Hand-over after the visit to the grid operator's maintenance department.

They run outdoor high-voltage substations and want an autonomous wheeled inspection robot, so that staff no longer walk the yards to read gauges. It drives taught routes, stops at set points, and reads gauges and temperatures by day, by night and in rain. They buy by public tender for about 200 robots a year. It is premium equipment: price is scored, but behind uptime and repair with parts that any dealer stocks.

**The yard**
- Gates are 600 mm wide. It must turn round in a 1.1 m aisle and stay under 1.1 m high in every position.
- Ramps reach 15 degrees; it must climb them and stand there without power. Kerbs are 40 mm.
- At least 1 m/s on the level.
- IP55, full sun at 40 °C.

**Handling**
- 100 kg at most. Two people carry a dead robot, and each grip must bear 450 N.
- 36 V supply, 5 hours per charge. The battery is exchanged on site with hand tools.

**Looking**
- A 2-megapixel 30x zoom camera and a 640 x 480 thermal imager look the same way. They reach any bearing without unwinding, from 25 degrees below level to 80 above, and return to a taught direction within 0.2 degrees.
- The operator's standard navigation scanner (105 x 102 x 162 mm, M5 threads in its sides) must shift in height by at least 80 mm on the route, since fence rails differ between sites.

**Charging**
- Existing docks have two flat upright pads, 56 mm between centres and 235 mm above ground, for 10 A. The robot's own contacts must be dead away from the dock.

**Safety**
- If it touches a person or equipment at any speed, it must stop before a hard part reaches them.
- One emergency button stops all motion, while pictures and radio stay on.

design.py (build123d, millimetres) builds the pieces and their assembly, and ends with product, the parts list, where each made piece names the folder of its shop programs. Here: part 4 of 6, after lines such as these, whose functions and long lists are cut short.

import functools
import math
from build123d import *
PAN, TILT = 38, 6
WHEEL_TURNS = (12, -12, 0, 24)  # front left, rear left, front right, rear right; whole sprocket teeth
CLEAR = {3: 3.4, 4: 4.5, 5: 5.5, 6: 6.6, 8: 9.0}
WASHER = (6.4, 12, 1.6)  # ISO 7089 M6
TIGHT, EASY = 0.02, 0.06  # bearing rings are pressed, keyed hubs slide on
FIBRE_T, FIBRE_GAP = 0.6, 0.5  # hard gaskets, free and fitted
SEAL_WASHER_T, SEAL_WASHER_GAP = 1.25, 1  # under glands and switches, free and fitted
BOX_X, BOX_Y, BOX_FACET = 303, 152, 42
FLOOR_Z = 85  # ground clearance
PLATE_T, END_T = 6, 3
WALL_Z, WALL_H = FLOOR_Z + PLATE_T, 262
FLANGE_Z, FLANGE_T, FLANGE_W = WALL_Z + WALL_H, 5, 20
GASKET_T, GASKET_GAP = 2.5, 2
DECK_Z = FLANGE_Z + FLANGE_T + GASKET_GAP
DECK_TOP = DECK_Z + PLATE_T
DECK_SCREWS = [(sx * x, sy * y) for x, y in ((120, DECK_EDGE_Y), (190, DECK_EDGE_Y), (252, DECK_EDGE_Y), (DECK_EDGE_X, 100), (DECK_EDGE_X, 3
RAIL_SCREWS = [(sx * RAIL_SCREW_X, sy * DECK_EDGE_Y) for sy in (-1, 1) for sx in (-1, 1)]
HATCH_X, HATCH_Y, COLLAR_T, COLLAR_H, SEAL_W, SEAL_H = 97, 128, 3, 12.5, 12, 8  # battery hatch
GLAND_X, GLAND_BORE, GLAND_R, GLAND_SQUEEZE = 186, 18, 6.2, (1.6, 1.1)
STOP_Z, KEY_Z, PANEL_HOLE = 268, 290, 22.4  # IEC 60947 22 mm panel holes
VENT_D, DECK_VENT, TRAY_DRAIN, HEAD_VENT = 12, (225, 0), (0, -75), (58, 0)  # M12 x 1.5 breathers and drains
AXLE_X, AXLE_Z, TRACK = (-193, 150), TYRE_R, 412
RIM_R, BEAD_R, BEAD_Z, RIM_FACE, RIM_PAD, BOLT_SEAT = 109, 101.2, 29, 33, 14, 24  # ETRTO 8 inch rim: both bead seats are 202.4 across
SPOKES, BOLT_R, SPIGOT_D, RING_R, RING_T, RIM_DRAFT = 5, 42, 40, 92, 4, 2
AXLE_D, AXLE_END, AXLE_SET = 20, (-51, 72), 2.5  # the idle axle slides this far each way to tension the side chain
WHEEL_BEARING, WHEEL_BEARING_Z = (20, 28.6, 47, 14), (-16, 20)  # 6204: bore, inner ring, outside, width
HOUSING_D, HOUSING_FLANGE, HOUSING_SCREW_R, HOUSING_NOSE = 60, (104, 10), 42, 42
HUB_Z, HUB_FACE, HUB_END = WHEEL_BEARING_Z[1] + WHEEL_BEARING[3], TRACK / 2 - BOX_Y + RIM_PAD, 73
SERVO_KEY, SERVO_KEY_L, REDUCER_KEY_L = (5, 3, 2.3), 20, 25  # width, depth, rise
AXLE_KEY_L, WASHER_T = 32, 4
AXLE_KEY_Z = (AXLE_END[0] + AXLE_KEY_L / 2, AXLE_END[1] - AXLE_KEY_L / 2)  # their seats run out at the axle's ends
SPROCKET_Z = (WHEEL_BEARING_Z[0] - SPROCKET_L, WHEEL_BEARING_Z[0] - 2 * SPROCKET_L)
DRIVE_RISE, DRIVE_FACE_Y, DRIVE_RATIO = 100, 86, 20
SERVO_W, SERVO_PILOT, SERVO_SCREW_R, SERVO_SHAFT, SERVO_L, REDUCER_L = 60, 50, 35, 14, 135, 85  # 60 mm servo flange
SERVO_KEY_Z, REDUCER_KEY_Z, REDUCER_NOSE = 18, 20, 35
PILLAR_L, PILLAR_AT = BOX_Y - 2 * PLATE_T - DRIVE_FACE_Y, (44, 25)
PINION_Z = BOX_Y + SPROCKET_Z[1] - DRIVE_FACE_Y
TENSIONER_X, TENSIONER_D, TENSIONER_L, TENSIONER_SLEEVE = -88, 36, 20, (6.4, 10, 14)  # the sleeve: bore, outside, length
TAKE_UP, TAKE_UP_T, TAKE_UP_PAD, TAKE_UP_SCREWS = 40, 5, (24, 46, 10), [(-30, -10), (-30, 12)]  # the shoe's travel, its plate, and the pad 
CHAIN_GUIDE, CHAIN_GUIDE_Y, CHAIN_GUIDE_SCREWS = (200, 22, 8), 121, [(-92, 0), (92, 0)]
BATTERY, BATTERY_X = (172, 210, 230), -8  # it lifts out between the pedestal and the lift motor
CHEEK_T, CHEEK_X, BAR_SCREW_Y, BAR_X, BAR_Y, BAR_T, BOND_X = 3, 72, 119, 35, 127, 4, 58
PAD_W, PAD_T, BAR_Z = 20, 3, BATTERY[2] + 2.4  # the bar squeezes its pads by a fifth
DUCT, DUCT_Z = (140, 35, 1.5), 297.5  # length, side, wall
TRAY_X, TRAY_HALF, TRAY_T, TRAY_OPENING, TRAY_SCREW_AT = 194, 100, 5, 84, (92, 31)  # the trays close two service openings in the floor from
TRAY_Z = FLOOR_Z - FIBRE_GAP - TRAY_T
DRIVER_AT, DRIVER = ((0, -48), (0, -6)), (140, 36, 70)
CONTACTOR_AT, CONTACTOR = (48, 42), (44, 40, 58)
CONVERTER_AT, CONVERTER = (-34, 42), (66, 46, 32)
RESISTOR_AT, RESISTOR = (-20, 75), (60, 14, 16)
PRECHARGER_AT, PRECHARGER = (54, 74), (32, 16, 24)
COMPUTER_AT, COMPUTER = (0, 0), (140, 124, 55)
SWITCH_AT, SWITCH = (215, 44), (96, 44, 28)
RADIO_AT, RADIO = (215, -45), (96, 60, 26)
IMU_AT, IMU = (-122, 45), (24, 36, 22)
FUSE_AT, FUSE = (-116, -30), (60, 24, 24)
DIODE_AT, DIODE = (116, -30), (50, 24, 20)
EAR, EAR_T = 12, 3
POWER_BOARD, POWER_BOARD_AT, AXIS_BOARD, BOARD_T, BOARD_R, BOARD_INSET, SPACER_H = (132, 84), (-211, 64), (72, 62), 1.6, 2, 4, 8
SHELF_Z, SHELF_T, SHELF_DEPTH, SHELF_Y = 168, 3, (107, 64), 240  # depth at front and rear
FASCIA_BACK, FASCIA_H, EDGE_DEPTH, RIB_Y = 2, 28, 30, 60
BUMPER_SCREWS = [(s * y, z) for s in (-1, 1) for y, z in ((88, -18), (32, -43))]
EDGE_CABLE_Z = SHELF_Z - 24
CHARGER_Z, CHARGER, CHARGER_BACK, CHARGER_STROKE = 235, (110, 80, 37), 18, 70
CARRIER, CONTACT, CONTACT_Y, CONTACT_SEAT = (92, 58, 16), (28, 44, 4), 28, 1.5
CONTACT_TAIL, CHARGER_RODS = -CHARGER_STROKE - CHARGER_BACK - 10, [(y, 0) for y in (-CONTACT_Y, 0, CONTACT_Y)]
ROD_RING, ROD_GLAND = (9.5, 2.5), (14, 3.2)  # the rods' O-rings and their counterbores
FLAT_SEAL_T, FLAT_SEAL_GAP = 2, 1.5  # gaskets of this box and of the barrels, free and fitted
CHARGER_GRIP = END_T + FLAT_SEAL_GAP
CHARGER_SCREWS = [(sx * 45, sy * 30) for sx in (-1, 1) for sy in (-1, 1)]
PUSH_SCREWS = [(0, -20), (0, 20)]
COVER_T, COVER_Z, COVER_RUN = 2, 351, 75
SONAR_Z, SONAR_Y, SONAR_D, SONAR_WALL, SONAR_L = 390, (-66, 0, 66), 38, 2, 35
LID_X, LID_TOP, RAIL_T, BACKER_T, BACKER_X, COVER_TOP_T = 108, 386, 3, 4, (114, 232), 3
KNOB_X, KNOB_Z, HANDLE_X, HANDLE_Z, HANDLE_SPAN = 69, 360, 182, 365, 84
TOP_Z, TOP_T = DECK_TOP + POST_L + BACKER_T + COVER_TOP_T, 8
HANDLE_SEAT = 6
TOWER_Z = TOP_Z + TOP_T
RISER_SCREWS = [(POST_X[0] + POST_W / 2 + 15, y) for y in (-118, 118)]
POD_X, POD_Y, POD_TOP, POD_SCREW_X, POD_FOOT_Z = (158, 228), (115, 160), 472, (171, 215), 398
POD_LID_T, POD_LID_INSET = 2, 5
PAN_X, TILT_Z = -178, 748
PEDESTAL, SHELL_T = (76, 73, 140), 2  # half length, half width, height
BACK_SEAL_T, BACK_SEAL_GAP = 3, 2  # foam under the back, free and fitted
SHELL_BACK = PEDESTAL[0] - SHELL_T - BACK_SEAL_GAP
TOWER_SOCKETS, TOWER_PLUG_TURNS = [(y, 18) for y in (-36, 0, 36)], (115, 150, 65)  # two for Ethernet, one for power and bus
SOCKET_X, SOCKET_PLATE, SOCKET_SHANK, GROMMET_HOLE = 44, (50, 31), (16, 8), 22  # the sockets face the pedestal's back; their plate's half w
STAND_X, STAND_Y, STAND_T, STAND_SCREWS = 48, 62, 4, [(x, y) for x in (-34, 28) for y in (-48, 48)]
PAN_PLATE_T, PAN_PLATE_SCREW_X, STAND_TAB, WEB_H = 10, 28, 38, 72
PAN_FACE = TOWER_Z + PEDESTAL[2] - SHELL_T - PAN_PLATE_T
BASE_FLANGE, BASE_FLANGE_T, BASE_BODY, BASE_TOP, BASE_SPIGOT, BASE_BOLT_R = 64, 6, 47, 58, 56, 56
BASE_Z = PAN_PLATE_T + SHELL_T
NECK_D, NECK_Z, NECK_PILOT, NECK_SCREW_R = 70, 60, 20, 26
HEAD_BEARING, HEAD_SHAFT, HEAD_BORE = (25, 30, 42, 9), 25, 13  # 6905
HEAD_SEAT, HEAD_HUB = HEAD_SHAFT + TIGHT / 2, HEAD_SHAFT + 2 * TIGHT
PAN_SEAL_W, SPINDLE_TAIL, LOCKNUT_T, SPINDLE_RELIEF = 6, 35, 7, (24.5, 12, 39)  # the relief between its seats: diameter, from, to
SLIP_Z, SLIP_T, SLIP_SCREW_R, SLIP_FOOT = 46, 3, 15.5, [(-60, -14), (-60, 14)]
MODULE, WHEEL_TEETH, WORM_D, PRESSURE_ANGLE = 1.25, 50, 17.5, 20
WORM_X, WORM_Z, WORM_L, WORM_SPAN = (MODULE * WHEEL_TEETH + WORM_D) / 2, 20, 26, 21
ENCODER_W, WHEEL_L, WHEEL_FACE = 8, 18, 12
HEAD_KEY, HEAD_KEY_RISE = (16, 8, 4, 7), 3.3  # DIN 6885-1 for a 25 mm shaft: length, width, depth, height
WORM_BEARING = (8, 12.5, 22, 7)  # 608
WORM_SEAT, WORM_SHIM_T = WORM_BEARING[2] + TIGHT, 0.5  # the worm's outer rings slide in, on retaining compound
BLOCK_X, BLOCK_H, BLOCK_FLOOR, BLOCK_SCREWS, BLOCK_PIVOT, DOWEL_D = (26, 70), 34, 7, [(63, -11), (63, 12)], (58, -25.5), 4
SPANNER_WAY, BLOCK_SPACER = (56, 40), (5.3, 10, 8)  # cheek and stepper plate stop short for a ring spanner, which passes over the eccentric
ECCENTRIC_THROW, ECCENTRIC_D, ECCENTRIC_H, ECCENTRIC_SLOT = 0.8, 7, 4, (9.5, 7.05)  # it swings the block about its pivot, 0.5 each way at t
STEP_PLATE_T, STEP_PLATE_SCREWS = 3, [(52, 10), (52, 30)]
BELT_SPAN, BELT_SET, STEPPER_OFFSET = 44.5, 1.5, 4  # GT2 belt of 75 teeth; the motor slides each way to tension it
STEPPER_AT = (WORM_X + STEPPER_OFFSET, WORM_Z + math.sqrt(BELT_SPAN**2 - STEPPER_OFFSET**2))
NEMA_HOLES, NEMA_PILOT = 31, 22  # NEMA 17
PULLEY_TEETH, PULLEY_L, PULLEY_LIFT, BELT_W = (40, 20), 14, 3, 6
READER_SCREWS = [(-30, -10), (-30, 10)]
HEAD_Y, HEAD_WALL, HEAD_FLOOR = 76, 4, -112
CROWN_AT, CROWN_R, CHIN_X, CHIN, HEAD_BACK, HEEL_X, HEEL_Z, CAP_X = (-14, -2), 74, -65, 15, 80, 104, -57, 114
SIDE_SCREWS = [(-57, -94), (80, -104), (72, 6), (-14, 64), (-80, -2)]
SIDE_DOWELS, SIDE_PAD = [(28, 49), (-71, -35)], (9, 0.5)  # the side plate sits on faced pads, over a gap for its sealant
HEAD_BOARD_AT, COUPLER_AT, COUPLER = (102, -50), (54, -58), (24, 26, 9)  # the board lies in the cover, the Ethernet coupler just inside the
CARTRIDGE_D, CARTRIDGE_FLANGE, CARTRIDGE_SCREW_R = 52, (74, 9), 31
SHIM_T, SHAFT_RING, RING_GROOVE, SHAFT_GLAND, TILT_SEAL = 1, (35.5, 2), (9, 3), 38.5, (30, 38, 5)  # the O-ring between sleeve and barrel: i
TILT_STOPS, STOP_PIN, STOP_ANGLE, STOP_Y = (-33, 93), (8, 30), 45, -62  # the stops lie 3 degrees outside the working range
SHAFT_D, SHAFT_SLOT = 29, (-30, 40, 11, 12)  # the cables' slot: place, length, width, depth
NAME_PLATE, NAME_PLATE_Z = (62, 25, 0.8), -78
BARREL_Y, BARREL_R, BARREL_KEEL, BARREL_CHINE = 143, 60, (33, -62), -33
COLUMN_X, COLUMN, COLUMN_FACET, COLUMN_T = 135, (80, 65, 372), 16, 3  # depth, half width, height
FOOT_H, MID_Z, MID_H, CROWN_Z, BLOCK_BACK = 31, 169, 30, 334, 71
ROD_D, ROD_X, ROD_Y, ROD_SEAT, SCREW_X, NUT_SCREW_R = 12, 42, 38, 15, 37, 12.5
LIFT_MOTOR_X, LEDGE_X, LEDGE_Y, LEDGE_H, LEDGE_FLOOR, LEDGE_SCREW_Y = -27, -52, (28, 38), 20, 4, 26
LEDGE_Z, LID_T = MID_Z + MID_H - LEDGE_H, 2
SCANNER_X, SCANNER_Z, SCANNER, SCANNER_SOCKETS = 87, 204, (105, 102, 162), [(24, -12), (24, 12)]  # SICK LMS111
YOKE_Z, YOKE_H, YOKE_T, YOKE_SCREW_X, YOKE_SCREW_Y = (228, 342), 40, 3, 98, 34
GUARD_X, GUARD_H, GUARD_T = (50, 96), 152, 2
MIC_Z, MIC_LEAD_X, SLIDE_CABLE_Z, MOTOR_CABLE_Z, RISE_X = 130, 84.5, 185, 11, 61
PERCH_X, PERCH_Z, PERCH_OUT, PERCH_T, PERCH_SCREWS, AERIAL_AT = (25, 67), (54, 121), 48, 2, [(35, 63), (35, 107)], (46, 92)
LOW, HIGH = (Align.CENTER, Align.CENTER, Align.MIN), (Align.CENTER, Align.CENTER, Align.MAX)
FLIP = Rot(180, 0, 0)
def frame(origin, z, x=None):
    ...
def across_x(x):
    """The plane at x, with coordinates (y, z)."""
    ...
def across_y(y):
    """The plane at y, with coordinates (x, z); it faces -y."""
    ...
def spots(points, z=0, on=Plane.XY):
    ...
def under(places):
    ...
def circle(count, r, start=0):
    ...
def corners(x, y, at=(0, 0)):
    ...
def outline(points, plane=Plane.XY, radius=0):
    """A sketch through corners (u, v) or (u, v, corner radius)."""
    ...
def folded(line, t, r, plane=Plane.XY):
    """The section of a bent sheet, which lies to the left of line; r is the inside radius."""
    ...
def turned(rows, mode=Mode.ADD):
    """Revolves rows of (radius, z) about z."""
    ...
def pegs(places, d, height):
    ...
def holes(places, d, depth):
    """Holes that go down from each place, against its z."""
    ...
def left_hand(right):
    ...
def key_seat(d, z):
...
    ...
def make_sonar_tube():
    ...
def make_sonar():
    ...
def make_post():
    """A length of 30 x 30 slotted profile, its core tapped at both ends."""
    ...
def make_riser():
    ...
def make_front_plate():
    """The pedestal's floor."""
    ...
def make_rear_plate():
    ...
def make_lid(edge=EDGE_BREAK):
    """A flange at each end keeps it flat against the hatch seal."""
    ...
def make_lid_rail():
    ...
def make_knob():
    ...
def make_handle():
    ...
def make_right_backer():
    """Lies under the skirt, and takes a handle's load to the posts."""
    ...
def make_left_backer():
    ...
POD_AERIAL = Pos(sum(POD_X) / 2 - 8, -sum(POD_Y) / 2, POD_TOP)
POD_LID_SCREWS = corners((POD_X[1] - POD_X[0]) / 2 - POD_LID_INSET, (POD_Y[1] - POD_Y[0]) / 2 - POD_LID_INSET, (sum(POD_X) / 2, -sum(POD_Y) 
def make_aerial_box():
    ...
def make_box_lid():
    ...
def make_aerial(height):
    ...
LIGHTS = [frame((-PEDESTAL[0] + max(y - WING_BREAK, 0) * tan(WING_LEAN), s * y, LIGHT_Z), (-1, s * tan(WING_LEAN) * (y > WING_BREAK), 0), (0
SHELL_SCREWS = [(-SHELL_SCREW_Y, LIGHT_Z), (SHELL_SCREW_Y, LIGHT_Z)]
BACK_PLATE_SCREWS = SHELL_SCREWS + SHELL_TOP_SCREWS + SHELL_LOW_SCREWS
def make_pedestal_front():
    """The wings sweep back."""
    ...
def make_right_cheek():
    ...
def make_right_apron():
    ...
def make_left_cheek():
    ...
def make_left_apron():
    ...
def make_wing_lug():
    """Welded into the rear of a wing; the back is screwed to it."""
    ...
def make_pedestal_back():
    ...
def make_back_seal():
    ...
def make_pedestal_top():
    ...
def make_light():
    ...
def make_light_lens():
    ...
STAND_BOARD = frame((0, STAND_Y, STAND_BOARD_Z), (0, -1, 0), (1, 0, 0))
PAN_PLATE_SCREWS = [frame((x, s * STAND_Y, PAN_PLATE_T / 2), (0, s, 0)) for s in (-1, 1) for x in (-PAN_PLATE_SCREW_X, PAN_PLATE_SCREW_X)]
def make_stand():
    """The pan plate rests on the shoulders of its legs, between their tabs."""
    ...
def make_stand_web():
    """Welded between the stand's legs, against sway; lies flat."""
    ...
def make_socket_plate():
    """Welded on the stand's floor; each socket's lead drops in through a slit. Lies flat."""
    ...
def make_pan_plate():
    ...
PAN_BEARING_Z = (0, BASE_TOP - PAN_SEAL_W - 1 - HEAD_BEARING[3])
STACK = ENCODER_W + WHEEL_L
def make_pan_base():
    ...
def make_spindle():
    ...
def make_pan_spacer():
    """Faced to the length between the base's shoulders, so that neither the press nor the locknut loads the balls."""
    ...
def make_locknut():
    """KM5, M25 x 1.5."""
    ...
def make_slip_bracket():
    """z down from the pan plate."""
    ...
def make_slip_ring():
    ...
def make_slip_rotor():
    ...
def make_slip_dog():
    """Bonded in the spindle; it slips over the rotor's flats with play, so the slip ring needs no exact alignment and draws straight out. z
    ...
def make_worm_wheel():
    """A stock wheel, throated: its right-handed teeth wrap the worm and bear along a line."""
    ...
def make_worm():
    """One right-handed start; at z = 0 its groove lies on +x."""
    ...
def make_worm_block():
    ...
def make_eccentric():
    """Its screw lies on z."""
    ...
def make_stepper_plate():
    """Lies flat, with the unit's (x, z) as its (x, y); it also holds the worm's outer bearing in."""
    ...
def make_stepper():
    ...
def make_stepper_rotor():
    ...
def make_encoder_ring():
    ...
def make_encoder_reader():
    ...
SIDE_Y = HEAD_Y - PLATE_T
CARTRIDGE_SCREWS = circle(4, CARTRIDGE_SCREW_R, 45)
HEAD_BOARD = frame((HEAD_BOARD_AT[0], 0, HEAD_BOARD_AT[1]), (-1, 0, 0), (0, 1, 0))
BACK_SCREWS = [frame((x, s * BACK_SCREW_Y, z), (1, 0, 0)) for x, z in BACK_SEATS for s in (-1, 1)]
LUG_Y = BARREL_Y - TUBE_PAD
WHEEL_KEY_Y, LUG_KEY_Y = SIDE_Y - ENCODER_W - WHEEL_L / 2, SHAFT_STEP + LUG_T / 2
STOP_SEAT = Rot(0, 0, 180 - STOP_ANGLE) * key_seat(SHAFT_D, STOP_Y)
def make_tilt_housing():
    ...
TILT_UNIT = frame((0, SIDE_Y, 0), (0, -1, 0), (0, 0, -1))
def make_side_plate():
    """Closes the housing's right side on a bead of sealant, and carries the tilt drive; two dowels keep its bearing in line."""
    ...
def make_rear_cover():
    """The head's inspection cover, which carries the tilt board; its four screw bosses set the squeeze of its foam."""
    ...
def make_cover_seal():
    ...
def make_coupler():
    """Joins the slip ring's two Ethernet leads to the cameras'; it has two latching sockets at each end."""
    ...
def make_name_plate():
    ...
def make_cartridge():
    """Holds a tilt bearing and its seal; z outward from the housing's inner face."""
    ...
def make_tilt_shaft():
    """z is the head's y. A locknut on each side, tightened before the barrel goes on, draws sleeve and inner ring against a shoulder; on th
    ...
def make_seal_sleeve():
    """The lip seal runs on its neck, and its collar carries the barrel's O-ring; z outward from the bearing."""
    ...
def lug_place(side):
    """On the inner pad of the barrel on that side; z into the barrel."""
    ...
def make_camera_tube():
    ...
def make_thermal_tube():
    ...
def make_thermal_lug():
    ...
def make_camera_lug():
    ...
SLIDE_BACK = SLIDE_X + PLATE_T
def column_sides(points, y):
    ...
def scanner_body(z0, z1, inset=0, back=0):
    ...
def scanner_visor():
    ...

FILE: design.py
def make_scanner():
    with BuildPart() as scanner:
        add(scanner_body(0, SCANNER[2]))
        extrude(outline([(70, 0), (SCANNER[0], 0), (SCANNER[0], 18)], across_y(60)), 120, mode=Mode.SUBTRACT)
        add(scanner_visor(), mode=Mode.SUBTRACT)
        holes(column_sides([(YOKE_SCREW_X - SCANNER_X, z - SCANNER_Z) for z in YOKE_Z], SCANNER[1] / 2), 5, 9)
        pegs(under(spots(SCANNER_SOCKETS)), 12, 12)  # M12 sockets
    return scanner.part


def make_scanner_hood():
    with BuildPart() as hood:
        add(scanner_visor())
        extrude(outline([(32, 80, 12), (130, 80), (130, 134), (32, 134, 12)], across_y(60)), 120, mode=Mode.SUBTRACT)
        with Locations((SCANNER[0] - SCANNER[1] / 2, 0, 80)):
            Cone(34, 42, 54, align=LOW)
        add(scanner_visor(), mode=Mode.INTERSECT)
    return hood.part


def make_microphone():
    with BuildPart() as microphone:
        turned([(0, -GUARD_T - 4), (6, -GUARD_T - 4), (6, 0), (19, 0), (19, 22), (17, 22), (17, 46, 10), (0, 46)])
    return microphone.part


def make_right_perch():
    """Carries an aerial beside the column."""
    y, (x0, x1), (z0, z1), t = COLUMN[1], PERCH_X, PERCH_Z, PERCH_T
    with BuildPart() as perch:
        extrude(folded([(y + PERCH_OUT, z1), (y, z1), (y, z0)], t, t, across_x(x0)), x1 - x0 - 3 * t)
        extrude(folded([(x0, y), (x1, y), (x1, y + PERCH_OUT)], t, t, Plane.XY.offset(z0)), z1 - z0 - 3 * t)
        holes(column_sides(PERCH_SCREWS, y + t)[2:], CLEAR[4], t)
        holes([Pos(*AERIAL_AT, z1)], CLEAR[6], t)
    return perch.part


def make_left_perch():
    return left_hand(make_right_perch())


# ======================================================================== where things are

SIDES, HERE, ABOUT = (-1, 1), Location(), Rot(0, 0, 180)
ENDS = [ABOUT, HERE]  # front, rear
END_WALLS = [end * Pos(BOX_X, 0, WALL_Z) for end in ENDS]
BUMPERS = [end * Pos(BOX_X, 0, SHELF_Z) for end in ENDS]
EDGES = [bumper * Pos(depth, 0, 0) for bumper, depth in zip(BUMPERS, SHELF_DEPTH)]
PANELS = [END_WALLS[1] * facet_place(s, z) * Pos(0, 0, SEAL_WASHER_GAP) for s, z in zip(SIDES, (STOP_Z, KEY_Z))]
CHARGE = Pos(0, 0, CHARGER_Z) * across_x(BOX_X + FLAT_SEAL_GAP).location
CONTACTS = [CHARGE * Pos(s * CONTACT_Y, 0, CHARGER_BACK) for s in SIDES]

WHEELS = [f"{end} {side} wheel" for side in ("left", "right") for end in ("front", "rear")]
HOUSINGS = [frame((x, s * BOX_Y, AXLE_Z), (0, s, 0), (0, 0, 1)) for s in SIDES for x in AXLE_X]
AXLES = [housing * Rot(0, 0, turn) for housing, turn in zip(HOUSINGS, WHEEL_TURNS)]
RIMS = [axle * Pos(0, 0, TRACK / 2 - BOX_Y) for axle in AXLES]
DRIVEN, IDLE = (0, 3), (1, 2)  # the motors are staggered: front left and rear right
DRIVES = [HOUSINGS[k] * Pos(DRIVE_RISE, 0, DRIVE_FACE_Y - BOX_Y) for k in DRIVEN]
SERVOS = [drive * Pos(0, 0, -REDUCER_L) for drive in DRIVES]
PINIONS, ROTORS = ["left pinion", "right pinion"], ["left rotor", "right rotor"]
TAKE_UP_Y = BOX_Y - PLATE_T - TAKE_UP_PAD[2] - TAKE_UP_T
TENSIONERS = [frame((TENSIONER_X, s * TAKE_UP_Y, TENSIONER_Z), (0, -s, 0), (1, 0, 0)) for s in SIDES]
TAKE_UP_SEATS = [Pos(x, 0, z) * shoe for shoe in TENSIONERS for x, z in TAKE_UP_SCREWS]
TRAYS = [Pos(s * TRAY_X, 0, TRAY_Z) for s in SIDES]
CHEEKS = [Pos(BATTERY_X, 0, WALL_Z) * end for end in ENDS]
BATTERY_TOP, BAR = WALL_Z + BATTERY[2], Pos(BATTERY_X, 0, WALL_Z + BAR_Z)
BONDS = [CHEEKS[0] * Pos(BOND_X, BAR_SCREW_Y, BAR_Z), Pos(*STRAP_AT, DECK_Z) * FLIP]
KNOBS = [slope(x, KNOB_Z, 1) for x in (-KNOB_X, KNOB_X)]
POD_WAY = slope(sum(POD_X) / 2, POD_FOOT_Z, -1, -BACKER_T) * FLIP

STAND, PAN_BASE = Pos(PAN_X, 0, TOWER_Z), Pos(PAN_X, 0, PAN_FACE)
SPINDLE = PAN_BASE * Rot(0, 0, PAN)
HEAD = Pos(PAN_X, 0, TILT_Z) * Rot(0, 0, PAN)
TILTED = HEAD * Rot(0, TILT, 0)
SHAFT = TILTED * frame((0, 0, 0), (0, 1, 0), (-1, 0, 0))
BARRELS = [TILTED * Pos(0, s * BARREL_Y, 0) for s in SIDES]  # thermal, camera
CARTRIDGES = [HEAD * frame((0, s * SIDE_Y, 0), (0, s, 0), (1, 0, 0)) for s in SIDES]
UNITS, UNIT_ON, UNIT_TURNS = [PAN_BASE * FLIP, HEAD * TILT_UNIT], ["chassis", "head"], ["head", "barrels"]
WORM_WHEELS = [unit * Rot(0, 0, turn) for unit, turn in zip(UNITS, (-PAN, -90 - TILT))]
WORMS = [unit * frame((WORM_X, 0, WORM_Z), (0, 1, 0), (-1, 0, 0)) * Rot(0, 0, -WHEEL_TEETH * turn) for unit, turn in zip(UNITS, (-PAN, -90 - TILT))]
STEP_FACE = WORM_SPAN + WORM_BEARING[3]
STEPPERS = [unit * frame((STEPPER_AT[0], STEP_FACE, STEPPER_AT[1]), (0, 1, 0), (1, 0, 0)) for unit in UNITS]
STEP_PLATES = [unit * across_y(STEP_FACE + STEP_PLATE_T).location for unit in UNITS]
WORM_BODIES, STEP_BODIES = ["pan worm", "tilt worm"], ["pan rotor", "tilt rotor"]
PULLEY_AT = Pos(0, 0, STEP_PLATE_T + PULLEY_LIFT)
BOARDS = [STAND * STAND_BOARD * Pos(0, 0, SPACER_H), HEAD * HEAD_BOARD]
COUPLER_PLACE = HEAD * frame((COUPLER_AT[0], -SIDE_Y, COUPLER_AT[1]), (0, 1, 0), (-1, 0, 0))
LUGS = [barrel * lug_place(s) for barrel, s in zip(BARRELS, SIDES)]
SOCKETS = [STAND * p for p in spots(TOWER_SOCKETS, on=across_x(SOCKET_X))]
POWER_BOARD_PLACE = Pos(*POWER_BOARD_AT, DECK_Z) * FLIP

LIFT = Pos(COLUMN_X, 0, TOWER_Z)
LIFT_MOTOR = LIFT * Pos(LIFT_MOTOR_X, 0, LEDGE_Z)
LIFT_PULLEYS = [LIFT * Pos(x, 0, LEDGE_Z + LEDGE_FLOOR + 1) for x in (SCREW_X, LIFT_MOTOR_X)]
BIG_PULLEYS = [*[worm * Pos(0, 0, STEP_FACE) * PULLEY_AT for worm in WORMS], *LIFT_PULLEYS]
SMALL_PULLEYS = [stepper * PULLEY_AT * Rot(0, 0, 180) for stepper in STEPPERS]
LIFT_WAYS = [LIFT * frame((0, 0, MOTOR_CABLE_Z), (-1, 0, 0)), LIFT * frame((SLIDE_BACK, 0, SLIDE_CABLE_Z), (1, 0, 0))]
MIC = LIFT * frame((GUARD_X[1], 0, MIC_Z), (1, 0, 0))
SCANNER_PLACE = LIFT * Pos(SCANNER_X, 0, SCANNER_Z)
PLUGS = [*[place * Pos(0, 0, 4) * Rot(0, 0, turn) for place, turn in zip(SOCKETS, TOWER_PLUG_TURNS)],
         *[SCANNER_PLACE * Pos(x, y, -4) * Rot(0, 0, 180 + s * 15) * FLIP for (x, y), s in zip(SCANNER_SOCKETS, SIDES)]]
AERIALS = [LIFT * Pos(AERIAL_AT[0], s * AERIAL_AT[1], PERCH_Z[1]) for s in SIDES]

SCREWS = {
    "Deck screw": "ISO7380 M5x14", "Rail screw": "ISO7380 M5x16", "Bumper screw": "ISO4017 M6x12", "Charger screw": "ISO4762 M5x16", "Push rod screw": "ISO4762 M5x20",
    "Carrier screw": "ISO4762 M5x16", "Contact screw": "ISO10642 M4x10", "Terminal screw": "ISO7380 M4x6", "Battery screw": "ISO4762 M6x12",
    "Earth screw": "ISO4017 M6x8", "Tray screw": "ISO7380 M5x12", "Unit screw": "ISO4762 M4x8", "Hanging screw": "ISO4762 M4x8", "Board screw": "ISO7380 M3x6",
    "Housing screw": "ISO4017 M6x25", "Axle bolt": "ISO4017 M8x20", "Wheel bolt": "ISO7380 M8x20", "Ring screw": "ISO7380 M5x12",
    "Pillar screw": "ISO7380 M6x16", "Plate screw": "ISO4762 M6x16", "Reducer screw": "ISO7380 M5x16", "Servo screw": "ISO4762 M5x16",
    "Pinion screw": "ISO4026 M5x8", "Tensioner screw": "ISO7380 M6x20", "Post bolt": "ISO10642 M8x30", "Post screw": "ISO7380 M8x20", "Riser screw": "ISO4762 M4x8",
    "Skirt screw": "ISO7380 M3x6", "Handle screw": "ISO4762 M5x20", "Box screw": "TAPPING 4.2x16", "Box lid screw": "TAPPING 2.9x9.5",
    "Stand screw": "ISO4762 M6x12", "Pan plate screw": "ISO7380 M5x12",
    "Pedestal screw": "ISO7380 M4x12", "Base bolt": "ISO4017 M6x16", "Neck screw": "ISO10642 M5x20",
    "Eccentric screw": "ISO4017 M5x16", "Bracket screw": "ISO4762 M4x10", "Slip ring screw": "ISO7380 M3x6", "Reader screw": "ISO4762 M3x12",
    "Block screw": "ISO4017 M5x20", "Step plate screw": "ISO7380 M4x10", "Stepper screw": "ISO7380 M3x6", "Pulley screw": "ISO4026 M3x4",
    "Small pulley screw": "ISO4026 M3x5", "Cartridge screw": "ISO10642 M4x16", "Side screw": "ISO7380 M4x12", "Cover screw": "ISO4762 M4x12",
    "Lug screw": "ISO10642 M5x16", "Blade screw": "ISO7380 M3x4", "Cap screw": "ISO4762 M4x25", "Camera screw": "ISO7380 M3x8",
    "Lamp screw": "ISO7380 M4x10", "Foot screw": "ISO4762 M6x20", "Column screw": "ISO7380 M5x12", "Nut screw": "ISO4762 M3x10",
    "Slide screw": "ISO10642 M5x16", "Yoke screw": "ISO7380 M5x8", "Scanner screw": "ISO7380 M5x10", "Lift motor screw": "ISO7380 M3x10",
    "Belt lid screw": "ISO7380 M3x8", "Limit screw": "ISO7380 M4x10", "Perch screw": "ISO7380 M4x8", "Sled screw": "ISO4017 M3x30",
    "Blanking screw": "ISO7380 M5x6", "Belt case screw": "ISO7380 M3x6", "Chain end screw": "ISO10642 M3x6", "Adjusting screw": "ISO4017 M6x16",
    "Guide screw": "ISO10642 M4x16", "Pinch screw": "ISO4762 M6x30", "Tilt board screw": "TAPPING 2.9x9.5",
}
PLACE, BODY = {}, {}


def at(name, part, places, bodies="chassis"):
    """The copies of a piece. Their places and bodies are noted; several bodies share the copies evenly."""
    bodies = [bodies] if isinstance(bodies, str) else bodies
    for k, place in enumerate(places):
        PLACE[f"{name}-{k + 1}"], BODY[f"{name}-{k + 1}"] = place, bodies[k * len(bodies) // len(places)]
    return [place * part for place in places]


def screws(name, places, bodies="chassis"):
    return at(name, make_screw(SCREWS[name]), places, bodies)


def on(frames, places):
    return [f * p for f in frames for p in places]


def up(frames, *heights):
    return on(frames, [Pos(0, 0, z) for z in heights])


def hung(at_xy, turn=0):
    return Pos(*at_xy, DECK_Z) * Rot(0, 0, turn) * FLIP


def on_walls(y, t):
    """For a flat piece of the tensioner, with its inner face at y on either side."""
    return [across_y(s * (y + t / 2) + t / 2).location * Pos(TENSIONER_X, TENSIONER_Z) for s in SIDES]


if __name__ == "__main__":
    assembly = Compound(children=[
        *at("Floor", make_floor(), [Pos(0, 0, FLOOR_Z)]),  # Floor
        *at("Left wall", make_left_wall(), [Pos(0, 0, WALL_Z) * across_y(PLATE_T - BOX_Y).location]),  # Left wall
        *at("Right wall", make_right_wall(), [Pos(0, 0, WALL_Z) * across_y(BOX_Y).location]),  # Right wall
        *at("Front wall", make_front_wall(), END_WALLS[:1]),  # Front wall
        *at("Rear wall", make_rear_wall(), END_WALLS[1:]),  # Rear wall
        *at("Top flange", make_top_flange(), [Pos(0, 0, FLANGE_Z)]),  # Top flange
        *at("Battery cheek", make_battery_cheek(), CHEEKS),  # Battery cheek
        *at("Deck gasket", make_deck_gasket(), [Pos(0, 0, DECK_Z - GASKET_GAP / 2 - GASKET_T / 2)]),  # Deck gasket
        *at("Deck", make_deck(), [Pos(0, 0, DECK_Z)]),  # Deck
        *screws("Deck screw", spots(DECK_SCREWS, DECK_TOP)),  # Deck screw
        *screws("Rail screw", spots(RAIL_SCREWS, DECK_TOP + RAIL_T)),  # Rail screw
        *at("Deck gland", make_gland(25, 30, GLAND_BORE, 26), deck_glands := on(ENDS, [Pos(GLAND_X, 0, DECK_TOP + SEAL_WASHER_GAP)])),  # Deck gland
        *at("Deck gland washer", make_seal_washer(25, 30), deck_glands),  # Deck gland washer
        *at("Front gland seal", make_gland_insert(0), deck_glands[:1]),  # Front gland seal
        *at("Rear gland seal", make_gland_insert(1), deck_glands[1:]),  # Rear gland seal
        *at("Breather", make_vent(), [Pos(*DECK_VENT, DECK_TOP), HEAD * Pos(*HEAD_VENT, HEAD_FLOOR) * FLIP], UNIT_ON),  # Breather
        *at("Hatch collar", make_hatch_collar(), up(ENDS, DECK_TOP)),  # Hatch collar
        *at("Hatch seal", make_hatch_seal(), [Pos(0, 0, LID_TOP - COVER_T - SEAL_H)]),  # Hatch seal
        *at("Stop button", make_stop_button(), PANELS[:1]),  # Stop button
        *at("Key switch", make_key_switch(), PANELS[1:]),  # Key switch
        *at("Panel nut", make_nut(22, 27, 5), up(PANELS, -SEAL_WASHER_GAP - END_T - 5)),  # Panel nut
        *at("Panel washer", make_seal_washer(22, 29), PANELS),  # Panel washer

        *at("Battery", make_battery(), [Pos(BATTERY_X, 0, WALL_Z)]),  # Battery
        *at("Battery bar", make_battery_bar(), [BAR]),  # Battery bar
        *at("Battery pad", make_battery_pad(), [BAR * Pos(s * (BAR_X - PAD_W / 2 - 1), 0) for s in SIDES]),  # Battery pad
        *screws("Battery screw", on([BAR], spots([(0, -BAR_SCREW_Y), (0, BAR_SCREW_Y)], BAR_T))),  # Battery screw
        *at("Clinch nut", make_clinch_nut(6), under(on(CHEEKS, [Pos(0, BAR_SCREW_Y, BAR_Z - CHEEK_T)]) + on(ENDS, up(KNOBS, -RAIL_T)) + up(BONDS[:1], -CHEEK_T))),  # Clinch nut
        *at("Earth lug", make_ring(*WASHER, 0.1), BONDS),  # Earth lug
        *screws("Earth screw", up(BONDS, WASHER[2])),  # Earth screw
        *at("Wiring duct", make_duct(), on(ENDS, [Pos(0, BOX_Y - PLATE_T - DUCT[1] / 2, DUCT_Z)])),  # Wiring duct
        *at("Tray gasket", make_tray_gasket(), up(TRAYS, TRAY_T + (FIBRE_GAP - FIBRE_T) / 2)),  # Tray gasket
        *at("Power tray", make_power_tray(), TRAYS[:1]),  # Power tray
        *at("Computer tray", make_computer_tray(), TRAYS[1:]),  # Computer tray
        *screws("Tray screw", under(spots(FLOOR_SCREWS, TRAY_Z))),  # Tray screw
        *at("Drain", make_vent(), on(TRAYS, under(spots([TRAY_DRAIN])))),  # Drain
        *at("Servo driver", make_unit(DRIVER, sockets=4), on(TRAYS[:1], spots(DRIVER_AT, TRAY_T))),  # Servo driver
        *at("Contactor", make_unit(CONTACTOR, studs=2), on(TRAYS[:1], spots([CONTACTOR_AT], TRAY_T))),  # Contactor
        *at("Precharger", make_unit(PRECHARGER, sockets=2), on(TRAYS[:1], spots([PRECHARGER_AT], TRAY_T))),  # Precharger
        *at("Converter", make_unit(CONVERTER, sockets=2), on(TRAYS[:1], spots([CONVERTER_AT], TRAY_T))),  # Converter
        *at("Brake resistor", make_unit(RESISTOR, fins=2), on(TRAYS[:1], spots([RESISTOR_AT], TRAY_T))),  # Brake resistor
        *at("Computer", make_unit(COMPUTER, sockets=4), on(TRAYS[1:], spots([COMPUTER_AT], TRAY_T))),  # Computer
        *screws("Unit screw", on(TRAYS[:1], spots([p for unit in POWER_UNITS for p in ears(*unit)], TRAY_T + EAR_T)) + on(TRAYS[1:], spots(ears(COMPUTER_AT, COMPUTER), TRAY_T + EAR_T))),  # Unit screw
        *at("Network switch", make_unit(SWITCH, sockets=4), [hung(SWITCH_AT)]),  # Network switch
        *at("Radio", make_unit(RADIO, sockets=4), [hung(RADIO_AT)]),  # Radio
        *at("Inertial unit", make_unit(IMU, sockets=1), [hung(IMU_AT, 90)]),  # Inertial unit
        *at("Main fuse", make_fused_unit(FUSE, 3, 2, 1), [hung(FUSE_AT, 90)]),  # Main fuse
        *at("Dock diode", make_fused_unit(DIODE, 2, 1, -1), [hung(DIODE_AT, 90)]),  # Dock diode
        *screws("Hanging screw", under(spots(HUNG_SCREWS, DECK_Z - EAR_T))),  # Hanging screw
        *at("Power board", make_power_board(), up([POWER_BOARD_PLACE], SPACER_H)),  # Power board
        *at("Axis board", make_axis_board(), BOARDS, UNIT_ON),  # Axis board
        *at("Board spacer", make_spacer(), spacers := on([POWER_BOARD_PLACE], spots(board_holes(POWER_BOARD))) + on(BOARDS[:1], spots(board_holes(AXIS_BOARD), -SPACER_H))),  # Board spacer
        *screws("Board screw", up(spacers, SPACER_H + BOARD_T)),  # Board screw
        *screws("Tilt board screw", on(BOARDS[1:], spots(board_holes(AXIS_BOARD), BOARD_T)), "head"),  # Tilt board screw

        *at("Front shelf", make_front_shelf(), BUMPERS[:1]),  # Front shelf
        *at("Rear shelf", make_rear_shelf(), BUMPERS[1:]),  # Rear shelf
        *at("Front rib", make_front_rib(), on(BUMPERS[:1], [across_y(s * RIB_Y + SHELF_T / 2).location for s in SIDES])),  # Front rib
        *at("Rear rib", make_rear_rib(), on(BUMPERS[1:], [across_y(s * RIB_Y + SHELF_T / 2).location for s in SIDES])),  # Rear rib
        *at("Fascia", make_fascia(), EDGES),  # Fascia
        *at("Safety edge", make_safety_edge(), EDGES),  # Safety edge
        *screws("Bumper screw", on(BUMPERS, spots(BUMPER_SCREWS, on=across_x(SHELF_T)))),  # Bumper screw
        *at("Bumper nut", make_blind_nut(), on(BUMPERS, under(spots(BUMPER_SCREWS, on=across_x(-END_T))))),  # Bumper nut
        *at("Edge gland", make_gland(12, 15, 4, 16), glands := on(END_WALLS, spots([(0, EDGE_CABLE_Z - WALL_Z)], on=across_x(SEAL_WASHER_GAP)))),  # Edge gland
        *at("Edge gland washer", make_seal_washer(12, 17), glands),  # Edge gland washer
        *at("Gland nut", make_nut(12, 17, 4), under(up(glands, -SEAL_WASHER_GAP - END_T))),  # Gland nut

        *at("Charger box", make_charger_box(), [CHARGE]),  # Charger box
        *at("Charger gasket", make_charger_gasket(), up([CHARGE], -(FLAT_SEAL_GAP + FLAT_SEAL_T) / 2)),  # Charger gasket
        *at("Rod O-ring", make_o_ring(*ROD_RING), on([CHARGE], spots(CHARGER_RODS, ROD_GLAND[1] - ROD_RING[1] / 2))),  # Rod O-ring
        *screws("Charger screw", on([CHARGE], under(spots(CHARGER_SCREWS, -CHARGER_GRIP)))),  # Charger screw
        *at("Push rod case", make_push_rod_case(), up([CHARGE], -CHARGER_GRIP)),  # Push rod case
        *at("Push rod", make_push_rod(), up([CHARGE], -CHARGER_GRIP), "contact"),  # Push rod
        *screws("Push rod screw", on([CHARGE], under(spots(PUSH_SCREWS, -CHARGER_GRIP - 4)))),  # Push rod screw
        *at("Contact carrier", make_contact_carrier(), up([CHARGE], CHARGER_BACK), "contact"),  # Contact carrier
        *screws("Carrier screw", up([CHARGE], CHARGER_BACK + CARRIER[2] - 6), "contact"),  # Carrier screw
        *at("Contact rod", make_contact_rod(), CONTACTS, "contact"),  # Contact rod
        *at("Contact", make_contact(), up(CONTACTS, CARRIER[2] - CONTACT_SEAT), "contact"),  # Contact
        *screws("Contact screw", up(CONTACTS, CARRIER[2] - CONTACT_SEAT + CONTACT[2]), "contact"),  # Contact screw
        *screws("Terminal screw", under(up(CONTACTS, CONTACT_TAIL)), "contact"),  # Terminal screw

        *at("Bearing housing", make_bearing_housing(), HOUSINGS),  # Bearing housing
        *at("Housing gasket", make_housing_gasket(), up(HOUSINGS, (FIBRE_GAP - FIBRE_T) / 2)),  # Housing gasket
        *at("Housing nut", make_blind_nut(), on(HOUSINGS, under(spots(circle(4, HOUSING_SCREW_R, 45), -PLATE_T)))),  # Housing nut
        *at("Housing washer", make_ring(*WASHER, 0.1), seated := on(HOUSINGS, HOUSING_SLOTS)),  # Housing washer
        *screws("Housing screw", up(seated, WASHER[2])),  # Housing screw
        *at("Wheel bearing outer", make_outer_ring(WHEEL_BEARING), up(HOUSINGS, *WHEEL_BEARING_Z)),  # Wheel bearing outer
        *at("Wheel bearing inner", make_inner_ring(WHEEL_BEARING), up(AXLES, *WHEEL_BEARING_Z), WHEELS),  # Wheel bearing inner
        *at("Axle seal", make_lip_seal(30, 47, 7), up(HOUSINGS, HOUSING_NOSE - 7)),  # Axle seal

        *at("Axle", make_axle(), AXLES, WHEELS),  # Axle
        *at("Axle key", make_key(AXLE_KEY_L, square_end=True), on(AXLES, [key_seat(AXLE_D, AXLE_KEY_Z[0]) * ABOUT, key_seat(AXLE_D, AXLE_KEY_Z[1])]), WHEELS),  # Axle key
        *at("Hub", make_hub(), AXLES, WHEELS),  # Hub
        *at("Sprocket", make_sprocket(), up(AXLES, SPROCKET_Z[0]) + up([AXLES[k] for k in DRIVEN], SPROCKET_Z[1]), WHEELS + [WHEELS[k] for k in DRIVEN]),  # Sprocket
        *at("Axle spacer", make_axle_spacer(), up([AXLES[k] for k in IDLE], SPROCKET_Z[1]), [WHEELS[k] for k in IDLE]),  # Axle spacer
        *at("End washer", make_end_washer(), on(AXLES, [Pos(0, 0, SPROCKET_Z[1]) * FLIP, Pos(0, 0, HUB_END)]), WHEELS),  # End washer
        *screws("Axle bolt", on(AXLES, [Pos(0, 0, SPROCKET_Z[1] - WASHER_T) * FLIP, Pos(0, 0, HUB_END + WASHER_T)]), WHEELS),  # Axle bolt
        *at("Rim", make_rim(), RIMS, WHEELS),  # Rim
        *at("Tyre", make_tyre(), RIMS, WHEELS),  # Tyre
        *at("Rim ring", make_rim_ring(), up(RIMS, -BEAD_Z - RING_T), WHEELS),  # Rim ring
        *screws("Ring screw", on(RIMS, under(spots(circle(SPOKES, RING_R), -BEAD_Z - RING_T))), WHEELS),  # Ring screw
        *screws("Wheel bolt", on(RIMS, spots(circle(SPOKES, BOLT_R), BOLT_SEAT)), WHEELS),  # Wheel bolt
        *at("Hub cap", make_hub_cap(), up(RIMS, RIM_FACE - 1), WHEELS),  # Hub cap

        *at("Motor pillar", make_motor_pillar(), on(DRIVES, spots(corners(*PILLAR_AT[::-1]), PLATE_T))),  # Motor pillar
        *screws("Pillar screw", on(DRIVES, spots(corners(*PILLAR_AT[::-1]), BOX_Y - DRIVE_FACE_Y))),  # Pillar screw
        *at("Motor plate", make_motor_plate(), DRIVES),  # Motor plate
        *at("Plate washer", make_ring(*WASHER, 0.1), seated := on(DRIVES, under(spots(corners(*PILLAR_AT[::-1]))))),  # Plate washer
        *screws("Plate screw", up(seated, WASHER[2])),  # Plate screw
        *at("Reducer", make_reducer(), DRIVES),  # Reducer
        *at("Reducer input", make_reducer_input(), DRIVES, ROTORS),  # Reducer input
        *at("Reducer output", make_reducer_output(), DRIVES, PINIONS),  # Reducer output
        *screws("Reducer screw", on(DRIVES, spots(circle(4, SERVO_SCREW_R, 45), PLATE_T))),  # Reducer screw
        *at("Servo", make_servo(), SERVOS),  # Servo
        *at("Servo rotor", make_servo_rotor(), SERVOS, ROTORS),  # Servo rotor
        *at("Servo key", make_key(SERVO_KEY_L, *SERVO_KEY[:2]), on(SERVOS, [key_seat(SERVO_SHAFT, SERVO_KEY_Z)]), ROTORS),  # Servo key
        *screws("Servo screw", on(SERVOS, under(spots(circle(4, SERVO_SCREW_R, 45), -7)))),  # Servo screw
        *at("Pinion", make_pinion(), up(DRIVES, PINION_Z), PINIONS),  # Pinion
        *at("Pinion key", make_key(REDUCER_KEY_L, *SERVO_KEY[:2]), on(DRIVES, [key_seat(SERVO_SHAFT, REDUCER_KEY_Z)]), PINIONS),  # Pinion key
        *screws("Pinion screw", on(up(DRIVES, PINION_Z), [PINION_SCREW * Pos(0, 0, 0.5)]), PINIONS),  # Pinion screw
        *at("Drive chain", make_drive_chain(), up([HOUSINGS[k] for k in DRIVEN], SPROCKET_Z[1])),  # Drive chain
        *at("Side chain", make_side_chain(), [HOUSINGS[k] * Rot(0, 0, -90) * Pos(0, 0, SPROCKET_Z[0]) for k in DRIVEN]),  # Side chain
        *at("Chain guide", make_chain_guide(), guides := up(CHAIN_GUIDES, WALL_Z)),  # Chain guide
        *screws("Guide screw", on(guides, spots(CHAIN_GUIDE_SCREWS, CHAIN_GUIDE[2]))),  # Guide screw
        *at("Tensioner pad", make_tensioner_pad(), on_walls(TAKE_UP_Y + TAKE_UP_T, TAKE_UP_PAD[2])),  # Tensioner pad
        *at("Tensioner plate", make_tensioner_plate(), on_walls(TAKE_UP_Y, TAKE_UP_T)),  # Tensioner plate
        *at("Adjusting washer", make_ring(*WASHER, 0.1), TAKE_UP_SEATS),  # Adjusting washer
        *screws("Adjusting screw", up(TAKE_UP_SEATS, WASHER[2])),  # Adjusting screw
        *at("Tensioner", make_tensioner(), TENSIONERS),  # Tensioner
        *at("Tensioner sleeve", make_ring(TENSIONER_SLEEVE[0], TENSIONER_SLEEVE[1] + EASY, TENSIONER_SLEEVE[2]), TENSIONERS),  # Tensioner sleeve
        *at("Tensioner washer", make_ring(*WASHER, 0.1), seated := up(TENSIONERS, TENSIONER_SLEEVE[2])),  # Tensioner washer
        *screws("Tensioner screw", up(seated, WASHER[2])),  # Tensioner screw

        *at("Post", make_post(), on(ENDS, spots(POSTS, DECK_TOP))),  # Post
        *screws("Post screw", on(ENDS, under(spots(POSTS, DECK_Z)))),  # Post screw
        *at("Riser", make_riser(), up(ENDS, DECK_TOP)),  # Riser
        *screws("Riser screw", on(ENDS, spots(RISER_SCREWS, DECK_TOP + COVER_T))),  # Riser screw
        *at("Front skirt", make_front_skirt(), ENDS[:1]),  # Front skirt
        *at("Rear skirt", make_rear_skirt(), ENDS[1:]),  # Rear skirt
        *at("Cover top", make_cover_top(), ENDS),  # Cover top
        *screws("Skirt screw", on(ENDS, tab_screws(COVER_T))),  # Skirt screw
        *at("Sonar tube", make_sonar_tube(), on(ENDS, sonar_places())),  # Sonar tube
        *at("Sonar", make_sonar(), up(on(ENDS, sonar_places()), -SONAR_L)),  # Sonar
        *at("Handle", make_handle(), on(ENDS, [slope(HANDLE_X, HANDLE_Z, s, COVER_T) for s in SIDES])),  # Handle
        *at("Left backer", make_left_backer(), ENDS),  # Left backer
        *at("Right backer", make_right_backer(), ENDS),  # Right backer
        *screws("Handle screw", up(feet := on(ENDS, handle_feet(-1) + handle_feet(1)), COVER_T + HANDLE_SEAT)),  # Handle screw
        *at("Handle nut", make_nut(5, 8, 4.7, 1.5), under(up(feet, -BACKER_T))),  # Handle nut
        *at("Front plate", make_front_plate(), up(ENDS[:1], TOP_Z)),  # Front plate
        *at("Rear plate", make_rear_plate(), up(ENDS[1:], TOP_Z)),  # Rear plate
        *screws("Post bolt", on(ENDS, spots(POSTS, TOWER_Z))),  # Post bolt
        *at("Lid rail", make_lid_rail(), ENDS),  # Lid rail
        *at("Lid", make_lid(), [HERE]),  # Lid
        *at("Knob", make_knob(), on(ENDS, up(KNOBS, COVER_T))),  # Knob
        *at("Aerial box", make_aerial_box(), [HERE]),  # Aerial box
        *screws("Box screw", under([slope(x, POD_FOOT_Z, -1, -BACKER_T) for x in POD_SCREW_X])),  # Box screw
        *at("Box lid", make_box_lid(), [Pos(0, 0, POD_TOP - POD_LID_T)]),  # Box lid
        *screws("Box lid screw", spots(POD_LID_SCREWS, POD_TOP)),  # Box lid screw
        *at("Remote aerial", make_aerial(140), [POD_AERIAL]),  # Remote aerial

        *at("Stand", make_stand(), [STAND]),  # Stand
        *at("Stand web", make_stand_web(), [STAND * across_x(-STAND_X).location]),  # Stand web
        *at("Tower grommet", make_tower_grommet(), on(ENDS[:1], [Pos(GLAND_X, 0, TOWER_Z)])),  # Tower grommet
        *at("Socket plate", make_socket_plate(), [STAND * across_x(SOCKET_X - STAND_T).location]),  # Socket plate
        *at("Tower socket", make_m12_socket(), SOCKETS),  # Tower socket
        *at("Socket nut", make_nut(SOCKET_SHANK[0], 19, 3), under(up(SOCKETS, -STAND_T))),  # Socket nut
        *at("Plug", make_m12_plug(), PLUGS, [*3 * ["chassis"], *2 * ["slide"]]),  # Plug
        *screws("Stand screw", on([STAND], spots(STAND_SCREWS, STAND_T))),  # Stand screw
        *at("Pan plate", make_pan_plate(), [PAN_BASE]),  # Pan plate
        *screws("Pan plate screw", up(on([PAN_BASE], PAN_PLATE_SCREWS), STAND_T)),  # Pan plate screw
        *at("Pedestal top", make_pedestal_top(), up([PAN_BASE], PAN_PLATE_T)),  # Pedestal top
        *at("Pedestal front", make_pedestal_front(), [STAND]),  # Pedestal front
        *at("Left cheek", make_left_cheek(), [STAND]),  # Left cheek
        *at("Right cheek", make_right_cheek(), [STAND]),  # Right cheek
        *at("Left apron", make_left_apron(), [STAND]),  # Left apron
        *at("Right apron", make_right_apron(), [STAND]),  # Right apron
        *at("Wing lug", make_wing_lug(), on([STAND], spots(SHELL_SCREWS, on=across_x(SHELL_BACK - STAND_T)))),  # Wing lug
        *at("Back seal", make_back_seal(), [STAND * across_x(SHELL_BACK + (BACK_SEAL_GAP - BACK_SEAL_T) / 2).location]),  # Back seal
        *at("Pedestal back", make_pedestal_back(), [STAND * across_x(PEDESTAL[0] - SHELL_T).location]),  # Pedestal back
        *screws("Pedestal screw", on([STAND], spots(BACK_PLATE_SCREWS, on=across_x(PEDESTAL[0])))),  # Pedestal screw
        *at("Light", make_light(), on([STAND], LIGHTS)),  # Light
        *at("Light lens", make_light_lens(), on([STAND], LIGHTS)),  # Light lens
        *at("Light nut", make_nut(16, 19, 4), up(on([STAND], LIGHTS), -SHELL_T - 4)),  # Light nut

        *at("Pan base", make_pan_base(), [PAN_BASE]),  # Pan base
        *screws("Base bolt", on([PAN_BASE], spots(circle(4, BASE_BOLT_R), BASE_Z + BASE_FLANGE_T))),  # Base bolt
        *at("Head bearing outer", make_outer_ring(HEAD_BEARING), up([PAN_BASE], *PAN_BEARING_Z) + CARTRIDGES, UNIT_ON),  # Head bearing outer
        *at("Head bearing inner", make_inner_ring(HEAD_BEARING), up([SPINDLE], *PAN_BEARING_Z) + CARTRIDGES, UNIT_TURNS),  # Head bearing inner
        *at("Pan seal", make_lip_seal(30, 42, PAN_SEAL_W), up([PAN_BASE], BASE_TOP - PAN_SEAL_W)),  # Pan seal
        *at("Spindle", make_spindle(), [SPINDLE], "head"),  # Spindle
        *at("Pan spacer", make_pan_spacer(), up([SPINDLE], HEAD_BEARING[3]), "head"),  # Pan spacer
        *screws("Neck screw", on([SPINDLE], under(spots(circle(4, NECK_SCREW_R, 45), NECK_Z))), "head"),  # Neck screw
        *at("Locknut", make_locknut(), up(WORM_WHEELS[:1], STACK) + up(CARTRIDGES, LUG_Y - SIDE_Y), ["head", "barrels", "barrels"]),  # Locknut
        *at("Slip bracket", make_slip_bracket(), UNITS[:1]),  # Slip bracket
        *screws("Bracket screw", on(UNITS[:1], spots(SLIP_FOOT, SLIP_T))),  # Bracket screw
        *at("Slip ring", make_slip_ring(), up(UNITS[:1], SLIP_Z + SLIP_T)),  # Slip ring
        *at("Slip rotor", make_slip_rotor(), up(UNITS[:1], SLIP_Z + SLIP_T), "head"),  # Slip rotor
        *screws("Slip ring screw", on(UNITS[:1], spots(circle(3, SLIP_SCREW_R, 180), SLIP_Z + SLIP_T + 2.5))),  # Slip ring screw
        *at("Slip dog", make_slip_dog(), UNITS[:1], "head"),  # Slip dog

        *at("Encoder ring", make_encoder_ring(), WORM_WHEELS, UNIT_TURNS),  # Encoder ring
        *at("Encoder reader", make_encoder_reader(), UNITS, UNIT_ON),  # Encoder reader
        *screws("Reader screw", on(UNITS, spots(READER_SCREWS, ENCODER_W)), UNIT_ON),  # Reader screw
        *at("Worm wheel", make_worm_wheel(), up(WORM_WHEELS, ENCODER_W), UNIT_TURNS),  # Worm wheel
        *at("Head key", make_key(*HEAD_KEY), [SPINDLE * key_seat(HEAD_SHAFT, -ENCODER_W - WHEEL_L / 2), SHAFT * key_seat(HEAD_SHAFT, WHEEL_KEY_Y)], UNIT_TURNS),  # Head key
        *at("Worm block", make_worm_block(), UNITS, UNIT_ON),  # Worm block
        *at("Block pivot", make_dowel(DOWEL_D, BLOCK_H + PLATE_T), on(UNITS, spots([BLOCK_PIVOT], -PLATE_T)), UNIT_ON),  # Block pivot
        *at("Block spacer", make_ring(*BLOCK_SPACER), seated := on(UNITS, spots(BLOCK_SCREWS[:1], BLOCK_FLOOR)), UNIT_ON),  # Block spacer
        *screws("Block screw", up(seated, BLOCK_SPACER[2]), UNIT_ON),  # Block screw
        *at("Eccentric", make_eccentric(), eccentrics := on(UNITS, spots(BLOCK_SCREWS[1:], BLOCK_FLOOR)), UNIT_ON),  # Eccentric
        *screws("Eccentric screw", up(eccentrics, ECCENTRIC_H), UNIT_ON),  # Eccentric screw
        *at("Worm shim", make_ring(18, WORM_BEARING[2] - 0.2, WORM_SHIM_T, 0.1), up(WORMS, -STEP_FACE - WORM_SHIM_T), UNIT_ON),  # Worm shim
        *at("Worm", make_worm(), WORMS, WORM_BODIES),  # Worm
        *at("Small bearing outer", make_outer_ring(WORM_BEARING), small := up(WORMS, -STEP_FACE, WORM_SPAN) + up([LIFT * Pos(SCREW_X, 0)], FOOT_H - WORM_BEARING[3], MID_Z), [*UNIT_ON, "chassis"]),  # Small bearing outer
        *at("Small bearing inner", make_inner_ring(WORM_BEARING), small, [*WORM_BODIES, "lead screw"]),  # Small bearing inner
        *at("Stepper plate", make_stepper_plate(), STEP_PLATES, UNIT_ON),  # Stepper plate
        *screws("Step plate screw", on(STEP_PLATES, under(spots(STEP_PLATE_SCREWS))), UNIT_ON),  # Step plate screw
        *at("Stepper", make_stepper(), STEPPERS, UNIT_ON),  # Stepper
        *at("Stepper rotor", make_stepper_rotor(), up(STEPPERS, -40), STEP_BODIES),  # Stepper rotor
        *screws("Stepper screw", on(STEPPERS, spots(corners(NEMA_HOLES / 2, NEMA_HOLES / 2), STEP_PLATE_T)), UNIT_ON),  # Stepper screw
        *at("Pulley", make_pulley(PULLEY_TEETH[0], 8), BIG_PULLEYS, [*WORM_BODIES, "lead screw", "lift rotor"]),  # Pulley
        *screws("Pulley screw", on(BIG_PULLEYS, [frame((8, 0, 11.5), (1, 0, 0))]), [*WORM_BODIES, "lead screw", "lift rotor"]),  # Pulley screw
        *at("Small pulley", make_pulley(PULLEY_TEETH[1], 5), SMALL_PULLEYS, STEP_BODIES),  # Small pulley
        *screws("Small pulley screw", on(SMALL_PULLEYS, [frame((7.5, 0, 11.5), (1, 0, 0))]), STEP_BODIES),  # Small pulley screw
        *at("Head belt", make_belt(BELT_SPAN, PULLEY_TEETH), on(UNITS, [frame((WORM_X, STEP_FACE, WORM_Z), (0, 1, 0), (STEPPER_OFFSET, 0, STEPPER_AT[1] - WORM_Z)) * PULLEY_AT]), UNIT_ON),  # Head belt

        *at("Tilt housing", make_tilt_housing(), [HEAD], "head"),  # Tilt housing
        *at("Side plate", make_side_plate(), [HEAD], "head"),  # Side plate
        *at("Side dowel", make_dowel(DOWEL_D, 2 * PLATE_T), on([HEAD], spots(SIDE_DOWELS, on=across_y(HEAD_Y))), "head"),  # Side dowel
        *screws("Side screw", on([HEAD], under(spots(SIDE_SCREWS, on=across_y(HEAD_Y)))), "head"),  # Side screw
        *at("Rear cover", make_rear_cover(), [HEAD], "head"),  # Rear cover
        *at("Cover seal", make_cover_seal(), [HEAD], "head"),  # Cover seal
        *screws("Cover screw", up(on([HEAD], BACK_SCREWS), 5), "head"),  # Cover screw
        *at("Ethernet coupler", make_coupler(), [COUPLER_PLACE], "head"),  # Ethernet coupler
        *at("Name plate", make_name_plate(), [HEAD * frame((CHIN_X, 0, NAME_PLATE_Z), (-1, 0, 0), (0, -1, 0))], "head"),  # Name plate
        *at("Cartridge", make_cartridge(), CARTRIDGES, "head"),  # Cartridge
        *screws("Cartridge screw", on(CARTRIDGES, spots(CARTRIDGE_SCREWS, PLATE_T + CARTRIDGE_FLANGE[1])), "head"),  # Cartridge screw
        *at("Tilt seal", make_lip_seal(*TILT_SEAL), up(CARTRIDGES, HEAD_BEARING[3] + 1), "head"),  # Tilt seal
        *at("Tilt shaft", make_tilt_shaft(), [SHAFT], "barrels"),  # Tilt shaft
        *at("Tilt shim", make_ring(HEAD_HUB, HEAD_BEARING[1], SHIM_T, 0.1), up([SHAFT], -SIDE_Y), "barrels"),  # Tilt shim
        *at("Stop pin", make_dowel(*STOP_PIN), up([SHAFT * STOP_SEAT], (HEAD_BORE + 1 - SHAFT_D) / 2), "barrels"),  # Stop pin
        *at("Seal sleeve", make_seal_sleeve(), sleeves := up(CARTRIDGES, HEAD_BEARING[3]), "barrels"),  # Seal sleeve
        *at("Shaft O-ring", make_o_ring(*SHAFT_RING), up(sleeves, RING_GROOVE[0] + RING_GROOVE[1] / 2), "barrels"),  # Shaft O-ring

        *at("Thermal tube", make_thermal_tube(), BARRELS[:1], "barrels"),  # Thermal tube
        *at("Camera tube", make_camera_tube(), BARRELS[1:], "barrels"),  # Camera tube
        *at("Thermal lug", make_thermal_lug(), LUGS[:1], "barrels"),  # Thermal lug
        *at("Camera lug", make_camera_lug(), LUGS[1:], "barrels"),  # Camera lug
